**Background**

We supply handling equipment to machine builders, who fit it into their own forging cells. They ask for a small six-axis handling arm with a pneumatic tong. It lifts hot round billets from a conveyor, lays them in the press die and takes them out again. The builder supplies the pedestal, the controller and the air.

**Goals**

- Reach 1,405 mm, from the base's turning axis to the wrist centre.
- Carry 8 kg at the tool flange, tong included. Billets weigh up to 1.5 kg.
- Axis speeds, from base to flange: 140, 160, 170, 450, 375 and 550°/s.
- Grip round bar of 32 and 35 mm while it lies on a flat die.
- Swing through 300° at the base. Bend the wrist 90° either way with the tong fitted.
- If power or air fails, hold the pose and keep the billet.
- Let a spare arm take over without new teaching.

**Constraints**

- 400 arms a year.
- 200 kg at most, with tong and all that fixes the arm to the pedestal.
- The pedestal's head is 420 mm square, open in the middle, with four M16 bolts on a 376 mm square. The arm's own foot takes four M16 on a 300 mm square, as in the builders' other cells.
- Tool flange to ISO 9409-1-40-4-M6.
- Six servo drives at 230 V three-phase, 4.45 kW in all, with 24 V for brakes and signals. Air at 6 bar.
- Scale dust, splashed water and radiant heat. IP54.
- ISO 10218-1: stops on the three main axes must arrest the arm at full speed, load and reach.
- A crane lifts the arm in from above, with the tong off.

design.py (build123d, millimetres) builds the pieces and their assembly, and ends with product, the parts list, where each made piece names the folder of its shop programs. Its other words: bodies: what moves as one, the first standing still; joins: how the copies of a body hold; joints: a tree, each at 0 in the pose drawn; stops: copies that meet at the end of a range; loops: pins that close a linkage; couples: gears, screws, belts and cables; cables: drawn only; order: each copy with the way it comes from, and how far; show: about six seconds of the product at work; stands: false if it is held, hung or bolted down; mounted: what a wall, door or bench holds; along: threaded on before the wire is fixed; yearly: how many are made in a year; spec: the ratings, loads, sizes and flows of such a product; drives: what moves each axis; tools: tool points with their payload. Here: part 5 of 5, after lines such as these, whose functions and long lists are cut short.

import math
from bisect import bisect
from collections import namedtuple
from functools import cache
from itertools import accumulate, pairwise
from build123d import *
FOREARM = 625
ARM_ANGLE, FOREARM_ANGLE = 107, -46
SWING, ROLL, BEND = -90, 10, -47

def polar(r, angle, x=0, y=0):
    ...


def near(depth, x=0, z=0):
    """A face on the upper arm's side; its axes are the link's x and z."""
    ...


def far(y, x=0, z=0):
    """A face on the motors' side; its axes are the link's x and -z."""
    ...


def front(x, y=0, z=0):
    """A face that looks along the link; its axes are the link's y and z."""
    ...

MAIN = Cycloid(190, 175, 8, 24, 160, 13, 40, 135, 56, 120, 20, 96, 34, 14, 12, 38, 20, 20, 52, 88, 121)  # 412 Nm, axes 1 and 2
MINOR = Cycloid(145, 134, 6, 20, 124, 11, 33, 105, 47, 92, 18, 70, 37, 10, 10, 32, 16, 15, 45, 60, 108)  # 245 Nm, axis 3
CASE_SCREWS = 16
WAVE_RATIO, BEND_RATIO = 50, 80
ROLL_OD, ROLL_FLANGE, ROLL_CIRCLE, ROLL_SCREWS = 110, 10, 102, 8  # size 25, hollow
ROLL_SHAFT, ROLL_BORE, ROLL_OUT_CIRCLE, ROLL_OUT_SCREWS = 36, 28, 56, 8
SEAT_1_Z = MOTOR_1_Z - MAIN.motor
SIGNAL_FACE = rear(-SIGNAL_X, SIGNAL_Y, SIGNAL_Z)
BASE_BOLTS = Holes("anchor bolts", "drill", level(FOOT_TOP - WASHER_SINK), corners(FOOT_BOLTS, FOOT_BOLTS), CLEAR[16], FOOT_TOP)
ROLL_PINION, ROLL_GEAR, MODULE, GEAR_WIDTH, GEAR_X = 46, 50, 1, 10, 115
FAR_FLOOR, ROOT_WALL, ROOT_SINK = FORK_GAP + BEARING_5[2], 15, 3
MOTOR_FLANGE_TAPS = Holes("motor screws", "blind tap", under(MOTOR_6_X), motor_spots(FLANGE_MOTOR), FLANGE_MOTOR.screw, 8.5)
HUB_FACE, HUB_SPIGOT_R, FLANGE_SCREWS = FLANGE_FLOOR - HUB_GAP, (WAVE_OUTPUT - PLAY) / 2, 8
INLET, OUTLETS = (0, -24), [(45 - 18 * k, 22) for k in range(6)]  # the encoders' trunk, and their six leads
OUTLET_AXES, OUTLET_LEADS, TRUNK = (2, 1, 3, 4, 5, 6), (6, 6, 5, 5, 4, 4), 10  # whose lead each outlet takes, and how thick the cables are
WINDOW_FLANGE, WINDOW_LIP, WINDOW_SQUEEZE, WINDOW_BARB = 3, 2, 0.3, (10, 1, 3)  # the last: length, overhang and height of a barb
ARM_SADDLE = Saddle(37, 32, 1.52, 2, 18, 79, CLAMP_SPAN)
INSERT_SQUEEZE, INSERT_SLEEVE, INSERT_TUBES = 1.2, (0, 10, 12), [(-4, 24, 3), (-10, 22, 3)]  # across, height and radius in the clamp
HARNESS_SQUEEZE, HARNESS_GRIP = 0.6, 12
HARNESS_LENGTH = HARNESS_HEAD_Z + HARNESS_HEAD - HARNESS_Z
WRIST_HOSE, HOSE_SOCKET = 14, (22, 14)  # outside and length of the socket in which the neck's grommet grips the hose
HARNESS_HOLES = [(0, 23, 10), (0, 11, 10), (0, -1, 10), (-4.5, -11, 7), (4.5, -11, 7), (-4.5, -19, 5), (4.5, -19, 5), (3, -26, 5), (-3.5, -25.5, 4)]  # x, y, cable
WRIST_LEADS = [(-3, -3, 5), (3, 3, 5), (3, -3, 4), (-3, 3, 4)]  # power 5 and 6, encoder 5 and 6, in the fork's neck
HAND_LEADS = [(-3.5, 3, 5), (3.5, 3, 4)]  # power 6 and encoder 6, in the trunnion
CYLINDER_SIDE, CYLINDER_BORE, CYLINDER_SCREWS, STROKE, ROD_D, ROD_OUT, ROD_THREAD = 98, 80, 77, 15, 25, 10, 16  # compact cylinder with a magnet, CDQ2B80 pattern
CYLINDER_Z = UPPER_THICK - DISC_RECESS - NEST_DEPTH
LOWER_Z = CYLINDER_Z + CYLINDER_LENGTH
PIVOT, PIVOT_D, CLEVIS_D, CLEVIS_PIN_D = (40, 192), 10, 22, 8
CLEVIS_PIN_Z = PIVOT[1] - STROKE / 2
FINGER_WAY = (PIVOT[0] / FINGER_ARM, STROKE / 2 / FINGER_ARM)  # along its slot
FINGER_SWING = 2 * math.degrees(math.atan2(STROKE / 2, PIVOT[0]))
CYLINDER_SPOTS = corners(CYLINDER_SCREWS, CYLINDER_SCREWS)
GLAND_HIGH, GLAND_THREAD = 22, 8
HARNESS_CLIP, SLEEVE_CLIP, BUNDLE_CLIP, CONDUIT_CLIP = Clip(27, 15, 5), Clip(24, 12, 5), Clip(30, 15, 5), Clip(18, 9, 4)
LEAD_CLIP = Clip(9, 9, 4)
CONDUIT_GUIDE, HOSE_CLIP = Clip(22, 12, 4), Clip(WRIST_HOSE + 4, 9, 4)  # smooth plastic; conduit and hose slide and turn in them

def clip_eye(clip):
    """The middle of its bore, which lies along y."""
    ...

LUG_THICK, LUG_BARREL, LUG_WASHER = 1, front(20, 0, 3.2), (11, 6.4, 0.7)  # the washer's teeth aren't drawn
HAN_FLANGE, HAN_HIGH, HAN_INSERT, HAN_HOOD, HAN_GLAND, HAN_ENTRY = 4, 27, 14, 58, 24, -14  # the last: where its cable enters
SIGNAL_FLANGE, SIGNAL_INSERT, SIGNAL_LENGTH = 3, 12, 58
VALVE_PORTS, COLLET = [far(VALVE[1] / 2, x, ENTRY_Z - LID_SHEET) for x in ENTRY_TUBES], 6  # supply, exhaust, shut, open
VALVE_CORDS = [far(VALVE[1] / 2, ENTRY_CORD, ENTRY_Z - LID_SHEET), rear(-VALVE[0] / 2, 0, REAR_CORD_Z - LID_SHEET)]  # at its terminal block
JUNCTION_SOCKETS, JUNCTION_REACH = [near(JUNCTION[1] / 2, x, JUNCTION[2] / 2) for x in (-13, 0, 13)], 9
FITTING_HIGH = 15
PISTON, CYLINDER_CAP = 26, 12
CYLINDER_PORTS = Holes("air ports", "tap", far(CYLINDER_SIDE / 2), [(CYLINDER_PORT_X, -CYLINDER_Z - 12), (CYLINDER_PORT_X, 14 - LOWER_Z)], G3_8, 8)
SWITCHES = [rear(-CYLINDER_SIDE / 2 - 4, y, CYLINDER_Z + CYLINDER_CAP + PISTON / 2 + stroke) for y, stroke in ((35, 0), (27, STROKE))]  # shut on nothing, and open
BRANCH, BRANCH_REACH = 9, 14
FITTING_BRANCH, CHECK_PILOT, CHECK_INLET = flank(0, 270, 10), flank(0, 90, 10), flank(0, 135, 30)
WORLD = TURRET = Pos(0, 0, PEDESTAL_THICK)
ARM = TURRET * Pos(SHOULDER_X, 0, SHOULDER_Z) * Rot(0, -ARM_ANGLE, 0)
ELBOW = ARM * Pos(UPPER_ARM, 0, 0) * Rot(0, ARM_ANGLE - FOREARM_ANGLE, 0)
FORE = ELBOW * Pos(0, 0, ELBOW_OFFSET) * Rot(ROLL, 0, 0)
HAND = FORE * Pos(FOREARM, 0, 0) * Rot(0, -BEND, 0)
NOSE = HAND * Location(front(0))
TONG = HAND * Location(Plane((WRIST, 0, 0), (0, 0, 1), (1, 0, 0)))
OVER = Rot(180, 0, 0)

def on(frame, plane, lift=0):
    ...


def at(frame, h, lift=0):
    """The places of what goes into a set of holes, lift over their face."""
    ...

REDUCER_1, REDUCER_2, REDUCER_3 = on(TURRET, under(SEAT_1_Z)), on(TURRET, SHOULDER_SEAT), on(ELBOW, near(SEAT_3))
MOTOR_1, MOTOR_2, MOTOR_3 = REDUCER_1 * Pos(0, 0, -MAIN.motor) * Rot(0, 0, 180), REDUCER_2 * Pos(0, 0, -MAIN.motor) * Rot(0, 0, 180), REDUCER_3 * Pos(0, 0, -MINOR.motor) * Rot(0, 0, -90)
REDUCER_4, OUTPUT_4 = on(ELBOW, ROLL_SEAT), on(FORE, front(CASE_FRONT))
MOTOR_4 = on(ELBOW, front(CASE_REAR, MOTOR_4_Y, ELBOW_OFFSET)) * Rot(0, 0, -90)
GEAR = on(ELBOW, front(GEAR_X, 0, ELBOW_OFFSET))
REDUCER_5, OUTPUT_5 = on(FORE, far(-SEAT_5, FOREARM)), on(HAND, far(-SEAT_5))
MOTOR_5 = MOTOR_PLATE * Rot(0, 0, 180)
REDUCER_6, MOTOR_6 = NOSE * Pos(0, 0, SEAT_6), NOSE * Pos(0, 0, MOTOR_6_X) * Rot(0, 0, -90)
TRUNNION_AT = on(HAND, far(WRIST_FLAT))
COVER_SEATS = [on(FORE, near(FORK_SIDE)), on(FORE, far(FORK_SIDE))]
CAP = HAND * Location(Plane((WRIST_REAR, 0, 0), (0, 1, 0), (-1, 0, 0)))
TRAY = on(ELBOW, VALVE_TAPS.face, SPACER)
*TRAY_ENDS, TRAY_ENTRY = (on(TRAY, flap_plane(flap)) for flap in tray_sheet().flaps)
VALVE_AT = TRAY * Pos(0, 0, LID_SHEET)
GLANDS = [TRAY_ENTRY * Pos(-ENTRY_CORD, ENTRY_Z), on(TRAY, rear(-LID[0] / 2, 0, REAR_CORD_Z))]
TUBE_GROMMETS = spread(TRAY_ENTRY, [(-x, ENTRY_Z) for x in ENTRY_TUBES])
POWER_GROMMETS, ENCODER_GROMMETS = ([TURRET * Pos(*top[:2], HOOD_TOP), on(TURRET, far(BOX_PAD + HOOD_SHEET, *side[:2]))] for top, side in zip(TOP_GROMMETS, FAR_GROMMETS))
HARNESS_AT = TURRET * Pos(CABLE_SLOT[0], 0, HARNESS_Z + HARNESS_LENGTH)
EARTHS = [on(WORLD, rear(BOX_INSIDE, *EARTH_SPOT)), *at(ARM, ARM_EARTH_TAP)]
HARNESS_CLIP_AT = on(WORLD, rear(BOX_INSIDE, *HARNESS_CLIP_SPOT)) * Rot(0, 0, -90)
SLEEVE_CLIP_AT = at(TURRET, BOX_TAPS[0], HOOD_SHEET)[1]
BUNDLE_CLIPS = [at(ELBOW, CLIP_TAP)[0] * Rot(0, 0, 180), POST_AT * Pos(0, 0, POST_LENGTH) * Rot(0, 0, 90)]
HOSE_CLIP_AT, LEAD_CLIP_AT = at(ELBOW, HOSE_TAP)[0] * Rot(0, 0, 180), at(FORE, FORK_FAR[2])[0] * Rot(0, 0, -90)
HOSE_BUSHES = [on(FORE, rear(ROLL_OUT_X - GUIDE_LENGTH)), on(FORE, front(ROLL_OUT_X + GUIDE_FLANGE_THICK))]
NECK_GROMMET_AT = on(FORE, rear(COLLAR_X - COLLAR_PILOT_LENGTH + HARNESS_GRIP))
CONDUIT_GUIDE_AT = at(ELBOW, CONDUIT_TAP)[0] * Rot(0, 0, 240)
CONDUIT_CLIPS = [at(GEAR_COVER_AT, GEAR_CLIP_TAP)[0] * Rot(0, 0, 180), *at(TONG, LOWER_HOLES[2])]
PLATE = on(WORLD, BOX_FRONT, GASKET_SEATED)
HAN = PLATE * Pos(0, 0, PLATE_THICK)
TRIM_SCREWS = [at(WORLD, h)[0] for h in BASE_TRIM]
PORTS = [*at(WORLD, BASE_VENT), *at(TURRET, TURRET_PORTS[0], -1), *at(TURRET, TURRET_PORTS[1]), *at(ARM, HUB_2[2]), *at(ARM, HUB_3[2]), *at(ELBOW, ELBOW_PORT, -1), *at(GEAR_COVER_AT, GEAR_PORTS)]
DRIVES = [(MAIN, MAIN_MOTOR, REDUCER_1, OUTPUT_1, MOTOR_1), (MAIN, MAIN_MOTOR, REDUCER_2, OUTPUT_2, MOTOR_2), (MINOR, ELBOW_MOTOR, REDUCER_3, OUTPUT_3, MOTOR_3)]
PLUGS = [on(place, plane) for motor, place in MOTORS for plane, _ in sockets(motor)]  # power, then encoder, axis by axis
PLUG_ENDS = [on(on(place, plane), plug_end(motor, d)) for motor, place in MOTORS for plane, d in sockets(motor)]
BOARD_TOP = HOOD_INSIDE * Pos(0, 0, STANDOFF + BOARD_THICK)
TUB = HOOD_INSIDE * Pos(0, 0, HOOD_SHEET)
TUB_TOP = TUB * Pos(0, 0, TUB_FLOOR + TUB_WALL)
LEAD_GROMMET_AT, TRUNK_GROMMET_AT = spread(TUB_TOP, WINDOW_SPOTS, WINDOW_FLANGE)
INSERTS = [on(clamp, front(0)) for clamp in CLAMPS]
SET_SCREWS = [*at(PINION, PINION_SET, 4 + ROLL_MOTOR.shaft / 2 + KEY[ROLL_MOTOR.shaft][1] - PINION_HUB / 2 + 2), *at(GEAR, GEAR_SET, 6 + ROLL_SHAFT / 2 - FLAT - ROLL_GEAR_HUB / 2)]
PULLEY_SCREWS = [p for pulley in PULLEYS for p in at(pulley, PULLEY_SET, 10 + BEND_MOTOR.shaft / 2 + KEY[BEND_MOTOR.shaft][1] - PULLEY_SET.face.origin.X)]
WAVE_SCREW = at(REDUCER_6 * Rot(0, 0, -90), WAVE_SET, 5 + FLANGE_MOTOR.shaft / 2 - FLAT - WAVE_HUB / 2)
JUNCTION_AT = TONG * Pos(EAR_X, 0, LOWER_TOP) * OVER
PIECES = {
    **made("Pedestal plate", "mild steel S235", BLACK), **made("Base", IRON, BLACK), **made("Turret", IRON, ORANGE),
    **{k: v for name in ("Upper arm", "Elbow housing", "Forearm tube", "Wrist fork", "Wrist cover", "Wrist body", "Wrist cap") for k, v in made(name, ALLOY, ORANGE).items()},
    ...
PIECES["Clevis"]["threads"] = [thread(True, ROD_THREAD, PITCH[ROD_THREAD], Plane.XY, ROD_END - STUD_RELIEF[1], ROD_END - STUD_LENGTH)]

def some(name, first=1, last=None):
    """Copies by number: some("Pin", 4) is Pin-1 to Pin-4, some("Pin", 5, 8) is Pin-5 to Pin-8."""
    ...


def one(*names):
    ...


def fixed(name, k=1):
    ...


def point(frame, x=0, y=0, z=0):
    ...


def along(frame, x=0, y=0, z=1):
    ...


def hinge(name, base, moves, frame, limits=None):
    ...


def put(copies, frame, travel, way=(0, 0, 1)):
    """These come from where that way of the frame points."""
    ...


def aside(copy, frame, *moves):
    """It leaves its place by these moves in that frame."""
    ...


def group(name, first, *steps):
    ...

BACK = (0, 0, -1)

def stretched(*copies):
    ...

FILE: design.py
def motor_group(label, name, k, frame, *steps):
    return group(label, [*fixed(name, k), f"{name} rotor-{k}"], *steps)


def cycloid_steps(axis, name, k, ring_no):
    """A reducer with its O-rings, and a motor with its input gear, go onto their housing from opposite sides."""
    u, m, seat, _, motor = DRIVES[axis - 1]
    return [put(f"{name} lip seal-{k}", motor, 30, BACK),
            group(f"reducer {axis}", [f"{name} reducer case-{k}", f"{name} reducer output-{k}"], stretched(f"{name} pilot ring-{k}"), put(f"Output ring-{ring_no}", seat, 10)),
            put(f"@reducer {axis}", seat, 90), put(some(f"{name} case screw", CASE_SCREWS * (k - 1) + 1, CASE_SCREWS * k), seat, 100),
            motor_group(f"motor {axis}", f"{name} motor", k, motor, put(f"{name} input gear-{k}", motor, 60), put(f"{name} gear screw-{k}", motor, 80)),
            put(f"@motor {axis}", motor, 290, BACK), put(some(f"{name} motor screw", 4 * k - 3, 4 * k), motor, 200, BACK)]


def each(name, places, travel, first=1):
    return [put(f"{name}-{k}", place, travel) for k, place in enumerate(places, first)]


def plugged(size, axis, travel):
    """The two plugs of an axis's motor."""
    k = 2 - axis % 2
    return [put(f"{size} plug-{k}", PLUGS[2 * axis - 2], travel), put(f"{size} encoder plug-{k}", PLUGS[2 * axis - 1], travel)]


NEAR, FAR, AHEAD, ASTERN = (0, -1, 0), (0, 1, 0), (1, 0, 0), (-1, 0, 0)
ARM_DOWELS = ["Main dowel-2", "Elbow dowel-1"]
ORDER = [
    group("column", one("Turret"), put(some("Hole plug", 5, 8), WORLD, 30), *cycloid_steps(1, "Main", 1, 1), *each("Grease plug", PORTS[1:3], 20, 2),
          group("drum", one("Base"), put(some("Hole plug", 4), WORLD, 20, BACK), put("Main dowel-1", WORLD, 30), put("Stop pin-1", WORLD, 50), put("Stop buffer-1", WORLD, 40),
                stretched("V-ring-1"), *each("Trim screw", TRIM_SCREWS, 15)),
          put("@drum", WORLD, 60, BACK), put(some("Main output screw", 6), WORLD, 240, BACK), put("Grease plug-1", WORLD, 220, BACK)),
    {"put": ["Pedestal plate-1"]}, put(one("Base dowel", "Diamond pin"), WORLD, 30), put("@column", WORLD, 30),
    *(aside(f"Anchor {what}-{k}", WORLD, (0, 0, up), (x, y, 0)) for what, up in (("washer", 8), ("bolt", 45)) for k, (x, y) in enumerate(BASE_BOLTS.spots, 1)),
    *cycloid_steps(2, "Main", 2, 2), *plugged("Large", 1, 30), *plugged("Large", 2, 30),
    put("Harness grommet-1", WORLD, 80), aside("Harness clamp-1", WORLD, (-8, 0, 0), (0, 0, 60)), put(some("Harness screw", 2), WORLD, 90, ASTERN),
    *(aside(copy, WORLD, (-40, 0, 0), (0, -170, 0)) for copy in one("Harness clip", "Earth lug")),
    *(put(copy, WORLD, 210, ASTERN) for copy in one("Clip screw", "Earth washer", "Earth screw")), put("Access plug-1", WORLD, 20, ASTERN),
    group("connector plate", one("Connector plate"), put("Bulkhead housing-1", HAN, 30), put(some("Housing screw", 4), HAN, 60)),
    put("Plate gasket-1", PLATE, 20), put("@connector plate", PLATE, 30), put(some("Plate screw", 6), PLATE, 70),
    put("Signal socket-1", WORLD, 110, ASTERN), put(some("Socket screw", 4), WORLD, 110, ASTERN),
    group("rear box", one("Rear box"), put(some("Standoff", 4), WORLD, 20, ASTERN), put("Battery board-1", WORLD, 90, AHEAD), put(some("Board post", 4), WORLD, 90, AHEAD),
          group("board cover", one("Board cover"), put("Board gasket-1", TUB, 10, BACK)), put("@board cover", WORLD, 90, AHEAD), put(some("Board screw", 4), WORLD, 90, AHEAD),
          # With the box held beside the turret, the harness is now plugged in through the cover's windows.
          put(one("Trunk grommet", "Lead grommet"), WORLD, 90, AHEAD),
          put("Grommet strip-1", WORLD, 60, AHEAD), *each("Power grommet", POWER_GROMMETS, 10), *each("Encoder grommet", ENCODER_GROMMETS, 10)),
    put("@rear box", WORLD, 120, ASTERN), put("Sleeve clip-1", WORLD, 90, NEAR), put(some("Box screw", 2), WORLD, 90, NEAR), put(some("Box washer", 2), WORLD, 90, FAR), put(some("Box screw", 3, 4), WORLD, 90, FAR),
    *(put(copy, WORLD, 40, NEAR) for copy in ("Clip post-1", "Bundle clip-2", "Clip screw-3")),
    group("upper arm", one("Upper arm"), put(["Stop pin-2", "Elbow stop pin-1"], ARM, 50, FAR), put(["Stop buffer-2", "Elbow stop buffer-1"], ARM, 50, FAR),
          put(ARM_DOWELS, ARM, 30, FAR), *(put(f"Earth {what}-2", ARM, 70, NEAR) for what in ("lug", "washer", "screw"))),
    put("@upper arm", ARM, 200, NEAR), put(some("Main output washer", 6), ARM, 70, NEAR), put(some("Main output screw", 7, 12), ARM, 100, NEAR), put("Grease plug-4", ARM, 70, NEAR),
    group("elbow", one("Elbow housing"), *cycloid_steps(3, "Elbow", 1, 3), put("Grease plug-6", PORTS[5], 20), put("Guide lip seal-1", ELBOW, 70, AHEAD),
          put("Hose clip-1", ELBOW, 140, FAR), put("Lead clip screw-1", ELBOW, 140, FAR),
          group("reducer 4", one("Roll reducer case", "Roll reducer output", "Roll wave generator"), stretched("Roll pilot ring-1"), put("Roll gear-1", GEAR, 30, BACK), put("Gear set screw-2", SET_SCREWS[1], 45)),
          put("@reducer 4", ELBOW, 60, AHEAD), put("Forearm ring-1", ELBOW, 60, AHEAD), put(some("Ring screw", ROLL_SCREWS), ELBOW, 70, AHEAD),
          motor_group("motor 4", "Roll motor", 1, MOTOR_4, put("Roll motor ring-1", MOTOR_4, 30), put("Roll pinion-1", MOTOR_4, 30), put("Gear set screw-1", SET_SCREWS[0], 45)),
          put("@motor 4", ELBOW, 230, ASTERN), put(some("Roll motor screw", 4), ELBOW, 210, ASTERN), *plugged("Middle", 3, 20), *plugged("Middle", 4, 20),
          put("Bundle clip-1", BUNDLE_CLIPS[0], 130), put("Clip screw-2", BUNDLE_CLIPS[0], 140), put("Conduit guide-1", ELBOW, 70, NEAR), put("Conduit screw-3", ELBOW, 70, NEAR),
          put("Gear gasket-1", ELBOW, 60, FAR), put("Gear cover-1", ELBOW, 60, FAR), put(some("Gear cover screw", 8), ELBOW, 70, FAR),
          put(some("Grease plug", 7, 8), ELBOW, 60, FAR), put("Conduit clip-1", ELBOW, 60, FAR), put("Conduit screw-1", ELBOW, 60, FAR)),
    put("@elbow", ELBOW, 200, FAR), put(some("Elbow output washer", 6), ARM, 70, NEAR), put(some("Elbow output screw", 6), ARM, 100, NEAR), put("Grease plug-5", ARM, 70, NEAR),
    put(some("Clamp insert", 2), ARM, 60, NEAR), put(some("Cable clamp", 2), ARM, 60, NEAR), put(some("Clamp screw", 4), ARM, 70, NEAR), {"put": some("Sleeve tie", 3), "in_place": "tied"},
    group("valve tray", one("Valve tray"), {"put": some("Clinch nut", 2), "path": [along(TRAY, -8, 0, 0), along(TRAY, 0, 0, 30)]}, {"put": some("Clinch nut", 3, 4), "path": [along(TRAY, 8, 0, 0), along(TRAY, 0, 0, 30)]},
          put(some("Tube grommet", 4), TRAY_ENTRY, 10), put("Cable gland-1", GLANDS[0], 15), aside("Gland nut-1", TRAY, (0, -10, 0), (0, 0, 40)), put("Valve-1", TRAY, 40), put(some("Valve screw", 2), TRAY, 20, BACK)),
    put(some("Spacer", 4), TRAY, 20), put("@valve tray", TRAY, 20), put(some("Tray screw", 4), TRAY, 70),
    group("valve box", one("Valve box"), *(aside(nut, TRAY, (0, 8, 0), (0, 0, -70)) for nut in some("Trim nut", 2)), put(some("Trim screw", 6, 7), TRAY, 15, NEAR),
          put("Cable gland-2", GLANDS[1], 15), aside("Gland nut-2", TRAY, (10, 0, 0), (0, 0, -40))),
    put("@valve box", TRAY, 70), put(some("Lid screw", 2), TRAY, 20, AHEAD), put(some("Lid screw", 3, 4), TRAY, 20, ASTERN),
    group("forearm", one("Forearm tube"), group("guide tube", one("Guide tube"), *each("Hose bush", HOSE_BUSHES, 15)), put("@guide tube", FORE, 20, ASTERN),
          put("Roll dowel-1", FORE, 20, ASTERN), put("Collar dowel-1", FORE, 20, AHEAD)),
    put("@forearm", FORE, 130, AHEAD), put(some("Tube screw", ROLL_OUT_SCREWS), FORE, 230, AHEAD),
    group("fork", one("Wrist fork"), put("Neck grommet-1", FORE, 20, ASTERN), {"put": ["Hose tie-1"], "in_place": "tied"}, put("Lead clip-1", FORE, 30, FAR), put("Lead clip screw-2", FORE, 30, FAR),
          motor_group("motor 5", "Bend motor", 1, MOTOR_5, put("Motor plate-1", MOTOR_5, 35), put(some("Bend motor screw", 4), MOTOR_5, 130, BACK), put("Pulley-1", MOTOR_5, 25), put("Pulley set screw-1", PULLEY_SCREWS[0], 50),
                      *plugged("Small", 5, 55)),
          put("@motor 5", FORE, 160, NEAR), put(some("Motor plate screw", 4), FORE, 40, NEAR)),
    put("@fork", FORE, 20, AHEAD), put(some("Collar washer", 4), FORE, 160, AHEAD), put(some("Collar screw", 4), FORE, 280, AHEAD),
    group("wrist", one("Wrist body"), put("Bend dowel-1", FORE, 20, NEAR)), put("@wrist", FORE, 130, AHEAD),
    put(one("Bend reducer case", "Bend reducer output", "Bend wave generator"), FORE, 50, NEAR), put(some("Bend case screw", 6), FORE, 40, NEAR), put(some("Bend output screw", 6), FORE, 130, FAR),
    group("trunnion", one("Trunnion"), put(one("Bearing inner ring", "Bearing outer ring"), FORE, 20, FAR), stretched("Circlip-1"), put("Trunnion grommet-1", FORE, 30, FAR)),
    put("@trunnion", FORE, 50, FAR), put(some("Trunnion screw", 4), FORE, 50, FAR),
    motor_group("drive 6", "Flange motor", 1, MOTOR_6, put("Flange motor ring-1", MOTOR_6, 30), put("Motor flange-1", MOTOR_6, 40),
                *(aside(f"Flange motor screw-{k}", on(NOSE, MOTOR_FLANGE_TAPS.face), (0, 0, 15), (x, y, 0)) for k, (x, y) in enumerate(MOTOR_FLANGE_TAPS.spots, 1)),
                group("reducer 6", one("Flange reducer case", "Flange reducer output", "Flange wave generator"), put("Flange reducer ring-1", MOTOR_6, 20, BACK)),
                put("@reducer 6", MOTOR_6, 30), put("Hub set screw-1", WAVE_SCREW[0], 50), put("Key hole plug-1", WAVE_SCREW[0], 15)),
    put("@drive 6", NOSE, 130), put("Nose ring-1", NOSE, 50), put(some("Nose screw", 6), NOSE, 60),
    group("output hub", one("Output hub"), put("Flange dowel-1", NOSE, 20, BACK)), put("@output hub", NOSE, 20), put(some("Hub screw", 6), NOSE, 30),
    put("Tool flange-1", NOSE, 20), put(some("Flange screw", FLANGE_SCREWS), NOSE, 30),
    *(aside(f"Small {what}-2", HAND, (0, 0, 8), (-10, 0, 0), (0, 0, 80)) for what in ("plug", "encoder plug")),
    aside("Wrist cap-1", HAND, (-32, 0, 22), (0, 0, 130)), put(some("Cap screw", 4), CAP, 130),
    group("pulley", ["Pulley-2"], put("Pulley set screw-2", PULLEY_SCREWS[1], 25)), put("@pulley", FORE, 25, NEAR), {"put": ["Belt-1"], "in_place": "wound"},
    *(step for k, seat in enumerate(COVER_SEATS, 1) for step in (put(f"Cover gasket-{k}", seat, 30), put(f"Wrist cover-{k}", seat, 30), put(some("Cover screw", 8 * k - 7, 8 * k), seat, 40))),
    group("adapter", one("Upper disc"), put("Flange pin-1", TONG, 20, BACK)), put("@adapter", TONG, 20), put(some("Adapter screw", 4), TONG, 20),
    group("tong", one("Tong frame"), put("Guide bush-1", TONG, 80, BACK), put("Guide bush-2", TONG, 60, BACK),
          put("Lower disc-1", TONG, 20, BACK), put(some("Frame screw", 4), TONG, 30, BACK),
          put("Junction box-1", TONG, 20, BACK), put(some("Junction screw", 2), TONG, 30), put("Conduit clip-2", TONG, 20, FAR), put("Conduit screw-2", TONG, 40, FAR),
          group("cylinder", one("Cylinder barrel", "Piston rod"), put("Clevis-1", TONG, 30), put(one("Air fitting", "Check valve"), TONG, 20, FAR)), put("@cylinder", TONG, 170, BACK),
          group("finger", one("Moving finger"), put("Pivot bush-1", TONG, 20, NEAR)), put("@finger", TONG, 60), put("Pivot pin-1", TONG, 50, NEAR), put("Pivot set screw-1", TONG, 50, AHEAD),
          put("Clevis pin-1", TONG, 120, FAR), stretched("Pin circlip-1"), put("Fixed finger-1", TONG, 160, ASTERN), put(some("Finger pin", 2), TONG, 50, NEAR), put("Finger screw-1", TONG, 70, FAR)),
    put("@tong", TONG, 20), *(aside(f"Cylinder nut-{k}", TONG * OVER, (2 * x, 2 * y, 0)) for k, (x, y) in enumerate(CYLINDER_SPOTS, 1)), put(some("Cylinder screw", 4), TONG, 250),
    put("Hood plug-1", HAN, 40), put("Signal plug-1", WORLD, 60, ASTERN),
]

BODIES = {
    "base": one("Pedestal plate", "Base", "Main reducer output"),
    "turret": [*one("Turret", "Rear box", "Battery board", "Harness grommet", "Grommet strip", "Sleeve clip"), *some("Main reducer case", 2), *some("Main case screw", 2 * CASE_SCREWS), *some("Main pilot ring", 2), *some("Main lip seal", 2), *fixed("Main motor", 1), *fixed("Main motor", 2),
               *some("Main motor screw", 8), *some("Large plug", 2), *some("Large encoder plug", 2), *some("Grease plug", 2, 3), *some("Box screw", 4), *some("Power grommet", 2), *some("Encoder grommet", 2), *some("Standoff", 4), *some("Board screw", 4),
               *one("Board cover", "Board gasket", "Trunk grommet", "Lead grommet", "Clip post", "Harness clamp"), *some("Harness screw", 2), *some("Box washer", 2), *some("Board post", 4), *some("Hole plug", 5, 8), "Bundle clip-2", "Clip screw-3", "Sleeve tie-1"],
    "upper arm": [*one("Upper arm", "Elbow reducer output"), "Main reducer output-2", *some("Main output screw", 7, 12), *some("Elbow output screw", 6), *some("Output ring", 2, 3), *some("Grease plug", 4, 5),
                  *some("Main output washer", 6), *some("Elbow output washer", 6), *ARM_DOWELS, "Earth lug-2", "Earth washer-2", "Earth screw-2",
                  "Stop buffer-2", "Stop pin-2", *one("Elbow stop buffer", "Elbow stop pin"), *some("Cable clamp", 2), *some("Clamp insert", 2), *some("Clamp screw", 4), *some("Sleeve tie", 2, 3)],
    "elbow": [*one("Elbow housing", "Elbow reducer case", "Elbow pilot ring", "Elbow lip seal", "Roll reducer case", "Forearm ring", "Guide lip seal", "Gear gasket", "Gear cover", "Valve tray", "Valve", "Valve box"),
              *one("Bundle clip", "Conduit clip", "Conduit screw", "Conduit guide", "Hose clip", "Lead clip screw", "Roll pilot ring", "Roll motor ring"), "Clip screw-2", "Conduit screw-3", *some("Cable gland", 2), *some("Gland nut", 2),
              *some("Elbow case screw", CASE_SCREWS), *fixed("Elbow motor"), *fixed("Roll motor"), *some("Elbow motor screw", 4), *some("Roll motor screw", 4), *some("Middle plug", 2), *some("Middle encoder plug", 2), *some("Grease plug", 6, 8), *some("Ring screw", ROLL_SCREWS),
              *some("Gear cover screw", 8), *some("Spacer", 4), *some("Tray screw", 4), *some("Clinch nut", 4), *some("Valve screw", 2), *some("Lid screw", 4), *some("Tube grommet", 4), *some("Trim nut", 2), *some("Trim screw", 6, 7)],
    "forearm": [*one("Forearm tube", "Roll reducer output", "Guide tube", "Wrist fork", "Motor plate", "Belt", "Bend reducer case", "Bearing outer ring"), *some("Tube screw", ROLL_OUT_SCREWS), *some("Collar screw", 4), *fixed("Bend motor"),
                *some("Motor plate screw", 4), *some("Bend motor screw", 4), *some("Bend case screw", 6), *some("Cover gasket", 2), *some("Wrist cover", 2), *some("Cover screw", 16),
                *one("Small plug", "Small encoder plug", "Roll dowel", "Collar dowel", "Neck grommet", "Hose tie", "Lead clip"), "Lead clip screw-2", *some("Collar washer", 4), *some("Hose bush", 2)],
    "wrist": [*one("Wrist body", "Bend reducer output", "Trunnion", "Bearing inner ring", "Circlip", "Wrist cap", "Motor flange", "Flange reducer case", "Nose ring"), *some("Bend output screw", 6), *some("Trunnion screw", 4),
              *some("Cap screw", 4), *fixed("Flange motor"), *some("Flange motor screw", 4), "Small plug-2", "Small encoder plug-2", *some("Nose screw", 6),
              *one("Bend dowel", "Trunnion grommet", "Flange motor ring", "Flange reducer ring", "Key hole plug")],
    "flange": [*one("Tool flange", "Output hub", "Flange reducer output", "Upper disc", "Flange pin", "Cylinder barrel", "Lower disc", "Junction box", "Tong frame", "Pivot pin", "Pivot set screw", "Fixed finger", "Finger screw"), *some("Flange screw", FLANGE_SCREWS), *some("Adapter screw", 4),
               *one("Air fitting", "Check valve"), *some("Cylinder screw", 4), *some("Cylinder nut", 4), *some("Junction screw", 2), *some("Frame screw", 4), *some("Finger pin", 2), *some("Guide bush", 2), "Conduit clip-2", "Conduit screw-2",
               "Flange dowel-1", *some("Hub screw", 6)],
    "piston": one("Piston rod", "Clevis", "Clevis pin", "Pin circlip"),
    "finger": one("Moving finger", "Pivot bush"),
    **{f"rotor {k}": [f"Main motor rotor-{k}", f"Main input gear-{k}", f"Main gear screw-{k}"] for k in (1, 2)},
    "rotor 3": one("Elbow motor rotor", "Elbow input gear", "Elbow gear screw"),
    "rotor 4": one("Roll motor rotor", "Roll pinion", "Gear set screw"),
    "input 4": [*one("Roll wave generator", "Roll gear"), "Gear set screw-2"],
    "rotor 5": one("Bend motor rotor", "Pulley", "Pulley set screw"),
    "input 5": ["Bend wave generator-1", "Pulley-2", "Pulley set screw-2"],
    "rotor 6": one("Flange motor rotor", "Flange wave generator", "Hub set screw"),
}

# Ranges from each axis's zero: the arm straight ahead and upright, the forearm in line with it, the wrist straight.
# These are the arm's own. With the tong on, the controller's soft limits are 110 on axis 5, where the upper disc is 5 degrees short of the fork,
# and 180 on axes 4 and 6 together: the conduit's arch over the elbow pays out 300 through its guide, and those moves draw 120.
RANGE_1, RANGE_2, RANGE_3, RANGE_4, RANGE_5, RANGE_6 = (-170, 170), (-155, 85), (-165, 75), (-210, 210), (-130, 130), (-2700, 2700)


def from_pose(limits, pose):
    return [limit - pose for limit in limits]


JOINTS = [
    hinge("axis 1", "base", "turret", WORLD * Pos(0, 0, SEAT_1_Z), from_pose(RANGE_1, SWING)),
    hinge("axis 2", "turret", "upper arm", REDUCER_2, from_pose(RANGE_2, ARM_ANGLE - 90)),
    hinge("axis 3", "upper arm", "elbow", REDUCER_3, from_pose(RANGE_3, FOREARM_ANGLE - ARM_ANGLE)),
    hinge("axis 4", "elbow", "forearm", REDUCER_4, from_pose(RANGE_4, ROLL)),
    hinge("axis 5", "forearm", "wrist", on(HAND, near(0)), from_pose(RANGE_5, BEND)),
    hinge("axis 6", "wrist", "flange", REDUCER_6, RANGE_6),
    {"name": "tong", "type": "slide", "on": "flange", "moves": "piston", "at": point(TONG, z=LOWER_Z), "axis": along(TONG), "range": [0, STROKE]},
    hinge("finger", "flange", "finger", on(TONG, far(0, *PIVOT)), (0, math.ceil(FINGER_SWING))),
    hinge("rotor 1", "turret", "rotor 1", MOTOR_1), hinge("rotor 2", "turret", "rotor 2", MOTOR_2), hinge("rotor 3", "elbow", "rotor 3", MOTOR_3),
    hinge("input 4", "elbow", "input 4", REDUCER_4), hinge("rotor 4", "elbow", "rotor 4", MOTOR_4),
    hinge("input 5", "forearm", "input 5", REDUCER_5 * OVER), hinge("rotor 5", "forearm", "rotor 5", MOTOR_5), hinge("rotor 6", "wrist", "rotor 6", MOTOR_6),
]


def reduces(follows, drive, ratio, first, second):
    return {"follows": follows, "drive": drive, "ratio": ratio, "between": [first, second], "unit": True}


def driven(joint, name, k, rated, peak, speed):
    return {"joint": joint, "by": [f"{name} stator-{k}", f"{name} rotor-{k}"], "rated": rated, "peak": peak, "speed": speed, "brake": True}


FRAMES = {"base": WORLD, "turret": TURRET, "upper arm": ARM, "elbow": ELBOW, "forearm": FORE, "wrist": HAND, "flange": TONG}
JACKET, SLEEVE, GREY, YELLOW, BLUE, EARTH = "#1b1b1e rubber", "#2b2a2c rubber", "#b4b4b8 plastic", "#e6c31e plastic", "#2f7fd6 plastic", "#8fb82a plastic"

def way(body, *spots):
    return [(body, (FRAMES[body] * Pos(*spot)).position, None) for spot in spots]


def beside(run, *shift):
    return [(body, spot + Vector(along(FRAMES[body], *shift)), ahead) for body, spot, ahead in run]


def axial(body, place, height=0, sense=-1):
    """A point of a cable on a place's axis; with sense 1 it runs out along that axis, else in."""
    return [(body, Vector(point(place, z=height)), Vector(along(place, z=sense)))]


def held(body, place, length, sense=1):
    """A cable's straight way through a grommet or a clip."""
    return axial(body, place, -sense * length / 2, sense) + axial(body, place, sense * length / 2, sense)


def gripped(body, block, lead, sense=1):
    """A lead's way through its hole in a rubber block."""
    return held(body, block * Pos(*lead[:2], HARNESS_GRIP / 2), HARNESS_GRIP, sense)


def through_lip(k):
    return held("turret", HARNESS_AT * Pos(*HARNESS_HOLES[k][:2], -HARNESS_LENGTH / 2), HARNESS_LENGTH)


def clipped(body, place, clip, sense=1, off=0):
    return held(body, on(place, clip_eye(clip)) * Pos(off, 0), clip.width, sense)


def from_board(k):
    return axial("turret", BOARD_TOP * Pos(*OUTLETS[k]), 0, 1) + axial("turret", TUB_TOP * Pos(*OUTLETS[k]), WINDOW_FLANGE, 1)


def curved(run, *spots):
    """Carries a run on through these spots by tangent arcs."""
    for body, spot, _ in way(run[-1][0], *spots):
        arc = Edge.make_tangent_arc(*run[-1][1:], spot)
        run = run + [(body, arc @ t, arc % t) for t in (0.5, 1)]
    return run


# Service loop of axis 5: under the far cover the two leads of motor 6 lie round the axis in a loose coil, whose inner end turns with the wrist.
# Over the whole range it winds up to a radius of 24 and opens to 40. Each lead is free for 410 or more, so that even a coil that stuck would twist by only 320 degrees a metre.
COIL_STEPS, COIL_STEP, COIL_Y, COIL_RISE = 8, 60, FAR_FLOOR + 8, 1


def coil(r):
    run = []
    for k in range(COIL_STEPS + 1):
        (x, z), (u, w) = polar(r, k * COIL_STEP - 90, FOREARM), polar(r, k * COIL_STEP)
        run.append(("forearm" if k < COIL_STEPS else "wrist", Vector(point(FORE, x, COIL_Y + k * COIL_RISE, z)), Vector(along(FORE, u, COIL_RISE, w))))
    return run


def cable(d, finish, *runs):
    spots, through = [spot for run in runs for spot in run], []
    for k, (body, spot, ahead) in enumerate(spots):
        steps = [b[1] - a[1] for a, b in pairwise(spots[max(k - 1, 0):k + 2])]
        ahead = ahead or sum((step / step.length ** 2 for step in steps), Vector())
        through.append([body, [round(v, 1) for v in spot], [round(v, 3) for v in ahead.normalized()]])
    return {"d": d, "finish": finish, "through": through}


BASE_WAY = [*way("base", (30, -220, 69)), *clipped("base", HARNESS_CLIP_AT, HARNESS_CLIP, -1), *way("base", (77, -86, 47), (98, -32, 41), (108, 22, 104)),
            *way("turret", (99, -39, 172), (48, -95, 170), (-29, -102, 149), (-90, -56, 138))]
SHOULDER_WAY = [*way("turret", (-113, -101, 371)), *clipped("turret", SLEEVE_CLIP_AT, SLEEVE_CLIP), *way("turret", (-120, -134, 258), (-103, -187, 238), (-54, -214, 236)),
                *clipped("turret", BUNDLE_CLIPS[1], BUNDLE_CLIP, 1, 3), *way("turret", (52, -227, 242), (107, -257, 267), (151, -269, 318), (169, -238, 372)),
                *held("upper arm", INSERTS[0] * Pos(*INSERT_SLEEVE[:2]), ARM_SADDLE.width), *way("upper arm", (130, -175, 10))]
SLEEVE_WAY = [*SHOULDER_WAY, *way("upper arm", (299, -163, 7), (470, -172, 8)), *held("upper arm", INSERTS[1] * Pos(*INSERT_SLEEVE[:2]), ARM_SADDLE.width),
              *way("elbow", (7, -179, 5), (15, -198, 68), (53, -184, 102), (92, -155, 99), (128, -121, 66), (142, -91, 43)),
              *clipped("elbow", BUNDLE_CLIPS[0], BUNDLE_CLIP, -1, 3), *way("elbow", (155, 20, 30), (162, 64, 26))]  # the sleeves are limp cloth; no cable in this one is over 7 thick
AIR_WAY = [*way("base", (330, -110, -14), (294, -120, 11), (241, -135, 109), (161, -152, 168), (70, -175, 169), (-36, -178, 166), (-130, -160, 164)),
           *way("turret", (-177, -122, 211), (-150, -132, 268), (-118, -188, 256), (-58, -225, 226)), *clipped("turret", BUNDLE_CLIPS[1], BUNDLE_CLIP, 1, -8),
           *way("turret", (53, -228, 226), (112, -258, 251), (162, -274, 304), (184, -249, 369)),
           *held("upper arm", INSERTS[0] * Pos(-7, 24), ARM_SADDLE.width), *way("upper arm", (130, -189, 4), (300, -180, 14), (470, -183, 3)),
           *held("upper arm", INSERTS[1] * Pos(-7, 24), ARM_SADDLE.width), *way("elbow", (19, -191, 5), (32, -208, 58), (66, -200, 92), (104, -164, 101), (141, -124, 72), (162, -86, 46)),
           *clipped("elbow", BUNDLE_CLIPS[0], BUNDLE_CLIP, -1, -11), *way("elbow", (170, 35, 36), (164, 98, 58), (116, 105, 116), (107, 104, 190))]
# The wrist's four leads are torsion cable for 360 degrees a metre. They run in a hose that turns freely in the elbow's guide and in the guide tube, and is tied into the socket of the neck's grommet.
# Nothing holds them between the elbow's bundle clip and that grommet, so the 210 degrees of axis 4 spread over 700 mm: 300 degrees a metre.
WRIST_WAY = [*way("elbow", (148, 90, 21), (114, 89, 15), (82, 75, 4), (54, 22, -1), (47, -12, 23)), *curved(clipped("elbow", HOSE_CLIP_AT, HOSE_CLIP, -1), (62, -11, 102)),
             *axial("forearm", HOSE_BUSHES[0], -5), *way("forearm", (215, 0, 0), (370, 0, 0))]
HAND_WAY = clipped("forearm", LEAD_CLIP_AT, LEAD_CLIP, -1)
ARCH_WAY = [*axial("elbow", on(CONDUIT_CLIPS[0], clip_eye(CONDUIT_CLIP)), -20, 1), *clipped("elbow", CONDUIT_CLIPS[0], CONDUIT_CLIP),
            *way("elbow", (132, 122, 100), (98, 140, 68), (45, 138, 52), (-12, 131, 52), (-80, 133, 63), (-132, 111, 96), (-134, 66, 141), (-68, 6, 169), (9, -65, 173))]
TONG_WAY = [*clipped("elbow", CONDUIT_GUIDE_AT, CONDUIT_GUIDE, -1), *way("elbow", (135, -82, 109), (187, -85, 84)),
            *way("forearm", (293, -63, 18), (338, -25, 54), (372, 34, 51), (411, 80, -9), (456, 80, -70), (510, 40, -118)), *way("flange", (-85, 66, -24), (-35, 87, 13)),
            *clipped("flange", CONDUIT_CLIPS[1], CONDUIT_CLIP), *way("flange", (-17, 87, 113))]
CONDUIT_WAY = ARCH_WAY + TONG_WAY

# The controller stands in its own cabinet (3 x 400 V, 4 kVA) with the breaker. Each drive trips on overload and on its motor's thermal
# protector, which the encoder reads. The two-channel stop circuit cuts the drives and lets the brakes fall.
# Through the floor cable and the 72-pole connector:
#   230 V three-phase from six drives: motors 1 and 2, 8 A (24 A peak), on 1.5 mm2 and three pins a phase; motor 3, 4.5 A (13 A peak), on
#     1 mm2 and two pins; motor 4, 2.6 A (8 A peak), on 1 mm2; motor 5, 1.6 A (5 A peak), and motor 6, 1.1 A (3.3 A peak), on 0.5 mm2
#   Earth: "earth" to the base's own screw, "arm earth" to the upper arm's, and a core in each of "power 1" to "power 6" to its motor and so to that link
#   24 V, 3.5 A from the drives' brake outputs: one pair in each of "power 1" to "power 6"
#   5 V, 0.9 A and six RS-485 pairs from the drives' encoder inputs: "encoder trunk" to the battery board, then "encoder 1" to "encoder 6"
#   Screens: the trunk's and each encoder lead's has a pin of its own on the board, which joins them apart from 0 V and earths them by its standoffs, the rear box and the turret
# From the board's 3.6 V lithium cell, 0.3 mA: one more pair in each encoder lead keeps the count of turns. The cell is changed with the
#   controller on; each lead has a loop in the rear box, which tilts back with all of them plugged in, and the board's cover, its two grommets unbuttoned, slides up them.
# Through the signal socket, 24 V, 0.5 A from the cell's I/O: one output opens the valve; two inputs come from the cylinder's switches, by the
#   junction box, "tong sensor" and the valve's terminal block.
# Air, 6 bar: "air supply" to the valve, two tubes on to the cylinder, and "ducted exhaust" back. Without current the valve shuts the tong,
#   and without air its inlet check keeps it shut. If a tube to the tong burns through, the check valve in the closing port does.
CABLES = [
    cable(20, JACKET, axial("base", HAN * Pos(0, HAN_ENTRY), HAN_HIGH + HAN_HOOD + HAN_GLAND, 1), way("base", (0, -462, 44), (0, -530, -9))),  # floor cable
    cable(9, YELLOW, axial("base", on(WORLD, SIGNAL_FACE), SIGNAL_LENGTH, 1), way("base", (-195, -218, 76), (-228, -226, 20), (-275, -240, -14))),  # cell signals
    cable(10, JACKET, axial("base", HAN * Pos(-8, 30), -HAN_INSERT), way("base", (5, -214, 101)), beside(BASE_WAY[1:], -4, 4, 5), way("turret", (-112, 6, 162)), through_lip(0),
          way("turret", (-114, 52, 335)), held("turret", POWER_GROMMETS[0], 6), way("turret", (-103, 74, 464)), axial("turret", on(TURRET, front(-82, 79, 468)), 0, 1),
          axial("turret", PLUG_ENDS[0])),  # power 1
    cable(10, JACKET, axial("base", HAN * Pos(8, 30), -HAN_INSERT), way("base", (19, -215, 101)), beside(BASE_WAY[1:], 3, 4, -6), way("turret", (-113, -4, 163)), through_lip(1),
          way("turret", (-111, 20, 331)), held("turret", POWER_GROMMETS[1], 12), way("turret", (-71, 135, 366), (25, 119, 341), (85, 106, 326)), axial("turret", PLUG_ENDS[2])),  # power 2
    cable(7, JACKET, axial("base", HAN * Pos(-8, 10), -HAN_INSERT), way("base", (5, -216, 85)), beside(BASE_WAY[1:], -5, -4, -6), way("turret", (-118, -21, 169)), through_lip(3),
          way("turret", (-114, -20, 319), (-109, -45, 385), (-115, -81, 392)), beside(SLEEVE_WAY, -4, 4, 0),
          way("elbow", (172, 97, 16), (177, 116, -3), (167, 125, -29), (118, 105, -62), (68, 83, -62)), axial("elbow", PLUG_ENDS[4])),  # power 3
    cable(7, JACKET, axial("base", HAN * Pos(8, 10), -HAN_INSERT), way("base", (23, -215, 88)), beside(BASE_WAY[1:], 5, -4, 6), way("turret", (-109, -22, 175)), through_lip(4),
          way("turret", (-110, -18, 318), (-106, -47, 385), (-111, -81, 392)), beside(SLEEVE_WAY, 4, 4, 0),
          way("elbow", (182, 92, 23), (195, 121, 7), (169, 138, -17), (103, 112, 6), (55, 96, 30), (19, 88, 50)), axial("elbow", PLUG_ENDS[6])),  # power 4
    cable(5, JACKET, axial("base", HAN * Pos(-8, -10), -HAN_INSERT), way("base", (6, -217, 70)), beside(BASE_WAY[1:], -8, -6, 0), way("turret", (-118, -29, 175)), through_lip(5),
          way("turret", (-115, -28, 319), (-112, -52, 384), (-114, -82, 392)), beside(SLEEVE_WAY, -4, -4, -4), beside(WRIST_WAY, 0, -2, 2),
          curved(gripped("forearm", NECK_GROMMET_AT, WRIST_LEADS[0], -1), (439, 17, 5), (440, 40, 7), (457, 58, 8)), axial("forearm", PLUG_ENDS[8])),  # power 5
    cable(5, JACKET, axial("base", HAN * Pos(8, -10), -HAN_INSERT), way("base", (24, -214, 74)), beside(BASE_WAY[1:], 0, -6, 8), way("turret", (-111, -34, 180)), through_lip(7),
          way("turret", (-112, -33, 320), (-111, -55, 382), (-113, -82, 394)), beside(SLEEVE_WAY, 4, -4, 4), beside(WRIST_WAY, 0, 2, -2), gripped("forearm", NECK_GROMMET_AT, WRIST_LEADS[1], -1),
          way("forearm", (429, 5, -4), (446, 51, -19), (450, 65, -23)), beside(HAND_WAY, 0, 0, -2), curved(coil(35), (-15, 79, 19), (-7, 64, -3)),
          curved(gripped("wrist", TRUNNION_AT, HAND_LEADS[0], -1), (-2, 23, 10), (-3, 13, 27), (-19, -5, 31)), axial("wrist", PLUG_ENDS[10])),  # power 6
    cable(TRUNK, GREY, axial("base", HAN * Pos(0, -30), -HAN_INSERT), way("base", (16, -213, 54)), beside(BASE_WAY[1:], 0, 2, 0), way("turret", (-114, -14, 166)),
          curved(through_lip(2), (-116, 31, 307), (-98, 60, 325), (-77, 43, 359), (-102, 4, 364)), axial("turret", TRUNK_GROMMET_AT), axial("turret", BOARD_TOP * Pos(*INLET))),  # encoder trunk
    cable(5, EARTH, axial("base", HAN * Pos(0, 37), -HAN_INSERT), way("base", (10, -199, 123), (44, -163, 115), (79, -176, 103)), axial("base", on(EARTHS[0], LUG_BARREL))),  # earth
    cable(4, EARTH, axial("base", HAN * Pos(0, 20), -HAN_INSERT), way("base", (14, -216, 94)), beside(BASE_WAY[1:], -3, -8, 4), way("turret", (-117, -35, 178)), through_lip(8),
          way("turret", (-116, -36, 320), (-115, -56, 380), (-116, -82, 390)), beside(SHOULDER_WAY, 0, 3, -7), way("upper arm", (152, -171, 0), (161, -161, -7), (146, -153, -12)),
          axial("upper arm", on(EARTHS[1], LUG_BARREL))),  # arm earth
    cable(6, JACKET, from_board(1), way("turret", (-96, 37, 396), (-88, 51, 355), (-94, 15, 327), (-92, -11, 365), (-97, 15, 404)),
          held("turret", ENCODER_GROMMETS[0], 12), way("turret", (-93, 35, 469), (-71, 53, 484)), axial("turret", PLUG_ENDS[1])),  # encoder 1
    cable(6, JACKET, from_board(0), way("turret", (-89, 35, 372), (-105, -9, 329), (-107, 38, 277), (-93, 53, 336), (-96, 49, 370)),
          held("turret", ENCODER_GROMMETS[1], 12), way("turret", (-82, 130, 395), (30, 141, 354), (100, 143, 345)), axial("turret", PLUG_ENDS[3])),  # encoder 2
    cable(5, JACKET, from_board(2), way("turret", (-101, 14, 394), (-96, 16, 363), (-103, -10, 346), (-88, -38, 358), (-88, -58, 389), (-106, -82, 393)),
          beside(SLEEVE_WAY, 0, 7, 3), way("elbow", (169, 97, 16), (167, 113, -2), (155, 122, -24), (104, 114, -57), (53, 110, -53)), axial("elbow", PLUG_ENDS[5])),  # encoder 3
    cable(5, JACKET, from_board(3), way("turret", (-108, -8, 400), (-98, -7, 349), (-96, -27, 328), (-81, -55, 341), (-92, -69, 394), (-106, -86, 398)), beside(SLEEVE_WAY, 0, -7, -3),
          way("elbow", (180, 88, 14), (181, 106, 3), (164, 124, -9), (103, 111, 17), (50, 100, 38), (-15, 88, 58)), axial("elbow", PLUG_ENDS[7])),  # encoder 4
    cable(4, JACKET, from_board(4), way("turret", (-104, -24, 395), (-107, -12, 345), (-95, -41, 331), (-93, -55, 356), (-101, -63, 394), (-108, -91, 396)),
          beside(SLEEVE_WAY, 7, 0, -3), beside(WRIST_WAY, 0, 2, 2), gripped("forearm", NECK_GROMMET_AT, WRIST_LEADS[2], -1),
          way("forearm", (432, 7, 1), (450, 54, -11)), axial("forearm", PLUG_ENDS[9])),  # encoder 5
    cable(4, JACKET, from_board(5), way("turret", (-106, -43, 399), (-101, -24, 351), (-101, -48, 336), (-98, -64, 351), (-103, -66, 386), (-111, -78, 397), (-119, -97, 387)),
          beside(SLEEVE_WAY, -7, 0, 3), beside(WRIST_WAY, 0, -2, -2), gripped("forearm", NECK_GROMMET_AT, WRIST_LEADS[3], -1),
          way("forearm", (439, 8, -1), (441, 51, 0), (461, 71, -17)), beside(HAND_WAY, 0, 0, 2.5), curved(coil(30), (-11, 76, 17), (-2, 65, -1)),
          curved(gripped("wrist", TRUNNION_AT, HAND_LEADS[1], -1), (6, 22, 14), (-7, 15, 32), (-21, 11, 30)), axial("wrist", PLUG_ENDS[11])),  # encoder 6
    cable(5, GREY, axial("base", on(WORLD, SIGNAL_FACE), -SIGNAL_INSERT), way("base", (-20, -211, 88), (51, -193, 61)), beside(BASE_WAY[1:], 7, -7, 0), way("turret", (-109, -29, 175)),
          through_lip(6), way("turret", (-111, -26, 319), (-109, -53, 384), (-113, -81, 392)), SLEEVE_WAY, way("elbow", (148, 100, 45), (100, 104, 115), (88, 94, 198)),
          axial("elbow", GLANDS[0], GLAND_HIGH), axial("elbow", on(VALVE_AT, VALVE_CORDS[0]))),  # valve and sensor
    cable(HARNESS_CLIP.bore, SLEEVE, BASE_WAY[1:]),  # base sleeve
    cable(SLEEVE_CLIP.bore, SLEEVE, SLEEVE_WAY),  # sleeve
    cable(WRIST_HOSE, JACKET, WRIST_WAY),  # wrist hose
    cable(6, BLUE, beside(AIR_WAY, 0, 0, 3), axial("elbow", TUBE_GROMMETS[0], 12), axial("elbow", on(VALVE_AT, VALVE_PORTS[0]))),  # air supply
    cable(6, BLUE, beside(AIR_WAY[:-1], 0, 2, -3), way("elbow", (119, 103, 192)), axial("elbow", TUBE_GROMMETS[1], 12), axial("elbow", on(VALVE_AT, VALVE_PORTS[1]))),  # ducted exhaust
    cable(CONDUIT_CLIP.bore, JACKET, CONDUIT_WAY),  # conduit
    cable(6, BLUE, axial("elbow", on(VALVE_AT, VALVE_PORTS[2]), 0, 1), axial("elbow", TUBE_GROMMETS[2], 12, 1), way("elbow", (136, 88, 202)),
          beside(CONDUIT_WAY[:-3], 0, -3, 0), way("flange", (-10, 81, 34)), axial("flange", on(at(TONG, CYLINDER_PORTS)[1], CHECK_INLET), BRANCH_REACH)),  # air, to shut
    cable(6, BLUE, axial("elbow", on(VALVE_AT, VALVE_PORTS[3]), 0, 1), axial("elbow", TUBE_GROMMETS[3], 12, 1), way("elbow", (144, 92, 203)),
          beside(CONDUIT_WAY[:-3], 0, 3, 0), way("flange", (-15, 94, 17), (3, 90, 19)), axial("flange", at(TONG, CYLINDER_PORTS)[0], FITTING_HIGH)),  # air, to open
    cable(6, BLUE, axial("flange", on(at(TONG, CYLINDER_PORTS)[0], FITTING_BRANCH), BRANCH_REACH, 1),
          axial("flange", on(at(TONG, CYLINDER_PORTS)[1], CHECK_PILOT), BRANCH_REACH)),  # air, to unlock
    cable(4, GREY, axial("elbow", on(VALVE_AT, VALVE_CORDS[1]), 0, 1), axial("elbow", GLANDS[1], GLAND_HIGH, 1),
          way("elbow", (22, 5, 220), (6, 16, 237), (11, 14, 268), (29, -6, 262), (28, -24, 219), (32, -58, 174)), TONG_WAY,
          way("flange", (-36, 70, 118), (-58, 64, 104), (-92, 61, 71), (-105, 43, 57)), axial("flange", on(JUNCTION_AT, JUNCTION_SOCKETS[0]), JUNCTION_REACH)),  # tong sensor
    cable(3, JACKET, axial("flange", on(TONG, SWITCHES[0]), 0, 1), way("flange", (-80, 45, 32), (-89, 42, 39)),
          axial("flange", on(JUNCTION_AT, JUNCTION_SOCKETS[1]), JUNCTION_REACH)),  # switch, shut
    cable(3, JACKET, axial("flange", on(TONG, SWITCHES[1]), 0, 1), way("flange", (-80, 31, 17), (-81, 67, 44)),
          axial("flange", on(JUNCTION_AT, JUNCTION_SOCKETS[2]), JUNCTION_REACH)),  # switch, open
]


product = {
    "name": "Six-axis handling arm, 8 kg, 1,405 mm, with forging tong",
    "yearly": 400,
    "pieces": PIECES,
    "bodies": BODIES,
    "joins": [*([f"Main lip seal-{k}", "Turret-1", "press"] for k in (1, 2)), ["Elbow lip seal-1", "Elbow housing-1", "press"], ["Guide lip seal-1", "Elbow housing-1", "press"],
              ["Guide tube-1", "Forearm tube-1", "press"], ["Bearing inner ring-1", "Trunnion-1", "press"], ["Flange pin-1", "Upper disc-1", "press"], ["Pivot pin-1", "Tong frame-1", "press"],
              *([copy, "Tong frame-1", "press"] for copy in (*some("Guide bush", 2), *some("Finger pin", 2))), ["Pivot bush-1", "Moving finger-1", "press"],
              ["Harness grommet-1", "Turret-1", "press"], ["Grommet strip-1", "Rear box-1", "glue"], ["Board gasket-1", "Board cover-1", "glue"], ["V-ring-1", "Base-1", "press"],
              *([copy, "Base-1", "press"] for copy in one("Main dowel", "Stop pin")),
              *([copy, "Upper arm-1", "press"] for copy in (*ARM_DOWELS, "Stop pin-2", "Elbow stop pin-1")),
              *([f"Stop buffer-{k}", f"Stop pin-{k}", "press"] for k in (1, 2)), ["Elbow stop buffer-1", "Elbow stop pin-1", "press"],
              *([copy, "Forearm tube-1", "press"] for copy in one("Roll dowel", "Collar dowel")), ["Bend dowel-1", "Wrist body-1", "press"], ["Flange dowel-1", "Output hub-1", "press"],
              *([copy, "Guide tube-1", "press"] for copy in some("Hose bush", 2)), ["Neck grommet-1", "Wrist fork-1", "press"], ["Trunnion grommet-1", "Trunnion-1", "press"],
              *([copy, "Board cover-1", "press"] for copy in one("Lead grommet", "Trunk grommet")), *([copy, "Valve box-1", "press"] for copy in some("Trim nut", 2)), ["Hose tie-1", "Neck grommet-1", "tie"],
              *([copy, "Pedestal plate-1", "press"] for copy in one("Base dowel", "Diamond pin")), *([copy, "Rear box-1", "press"] for copy in some("Standoff", 4)), *([copy, "Valve tray-1", "press"] for copy in some("Clinch nut", 4))],
    "joints": JOINTS,
    "stops": [{"joint": "tong", "at": 0, "between": one("Moving finger", "Fixed finger")}, {"joint": "tong", "at": STROKE, "between": one("Piston rod", "Cylinder barrel")}],
    "loops": [{"between": ["finger", "piston"], "type": "slot", "at": point(TONG, z=CLEVIS_PIN_Z), "axis": along(TONG, *NEAR), "along": along(TONG, FINGER_WAY[0], 0, FINGER_WAY[1])}],
    "couples": [reduces("rotor 1", "axis 1", MAIN.ratio, "Main input gear-1", "Main reducer output-1"), reduces("rotor 2", "axis 2", MAIN.ratio, "Main input gear-2", "Main reducer output-2"),
                reduces("rotor 3", "axis 3", -MINOR.ratio, "Elbow input gear-1", "Elbow reducer output-1"), reduces("input 4", "axis 4", -WAVE_RATIO, "Roll wave generator-1", "Roll reducer output-1"),
                {"follows": "rotor 4", "drive": "input 4", "ratio": -ROLL_GEAR / ROLL_PINION, "between": one("Roll pinion", "Roll gear")},
                reduces("input 5", "axis 5", -BEND_RATIO, "Bend wave generator-1", "Bend reducer output-1"), {"follows": "rotor 5", "drive": "input 5", "between": some("Pulley", 2), "belt": "Belt-1"},
                reduces("rotor 6", "axis 6", -WAVE_RATIO, "Flange wave generator-1", "Flange reducer output-1")],
    # No rating passes the reducer's, or the motor's torque x ratio x 0.75. Each brake holds its motor's rated torque or more.
    "drives": [driven("axis 1", "Main motor", 1, 412, 1029, 140), driven("axis 2", "Main motor", 2, 412, 1029, 160), driven("axis 3", "Elbow motor", 1, 194, 583, 170),
               driven("axis 4", "Roll motor", 1, 39, 98, 450), driven("axis 5", "Bend motor", 1, 29, 56, 375), driven("axis 6", "Flange motor", 1, 11, 34, 550),
               {"joint": "tong", "by": one("Cylinder barrel", "Piston rod"), "rated": 2700, "peak": 2700, "speed": 100, "brake": False}],
    # The 8 kg include the tong, which leaves 2 kg for the billet. Held level they ask 21 Nm of axis 5, and 43 Nm at 2 g.
    "tools": [{"on": "Tool flange-1", "at": point(TONG), "payload_kg": 8}],
    "cables": CABLES,
    "order": ORDER,
    "show": [{"move": {"tong": STROKE, "axis 2": -12, "axis 3": 6, "axis 5": 6}, "seconds": 0.8}, {"move": {"tong": 0}, "seconds": 0.4},
             {"move": {"axis 2": -8, "axis 3": 45, "axis 5": -20}, "seconds": 0.9}, {"move": {"axis 1": 180, "axis 4": -10, "axis 6": 90}, "seconds": 1.5},
             {"move": {"axis 2": -50, "axis 3": 62, "axis 4": 80, "axis 5": 25}, "seconds": 0.9}, {"move": {"tong": STROKE}, "seconds": 0.3},
             {"move": {"axis 1": 0, "axis 2": 0, "axis 3": 0, "axis 4": 0, "axis 5": 0, "axis 6": 0, "tong": 0}, "seconds": 1.6}],
    "stands": False,
    "mounted": ["Pedestal plate-1"],
    # 143 kg for the arm, an estimated 6 kg for the tong, and 24 kg for the pedestal's plate
    # The arm works behind the cell's fence and has no guards of its own. Motors, gearing, plugs, the valve, the base's cable chamber and the board's cover are sealed to IP54.
    "spec": {"grams": 173000, "volts": 230, "watts": 4450, "ip": 54, "hot": {"Valve-1": 70}, "mates": [["Tool flange-1", "PCD 40"], ["Base-1", "holes 300"]],
             "work": [{"drive": "tong", "by": "fluid", "out": "finger", "travel": 21, "newtons": 65000, "rated": 2700}],
             "flows": [{"of": "air", "bar": 6, "in": point(at(TONG, CYLINDER_PORTS)[1], z=FITTING_HIGH - 2), "out": point(TONG, 0, 26, CYLINDER_Z + CYLINDER_CAP + PISTON + STROKE / 2), "bore": 3}]},
}
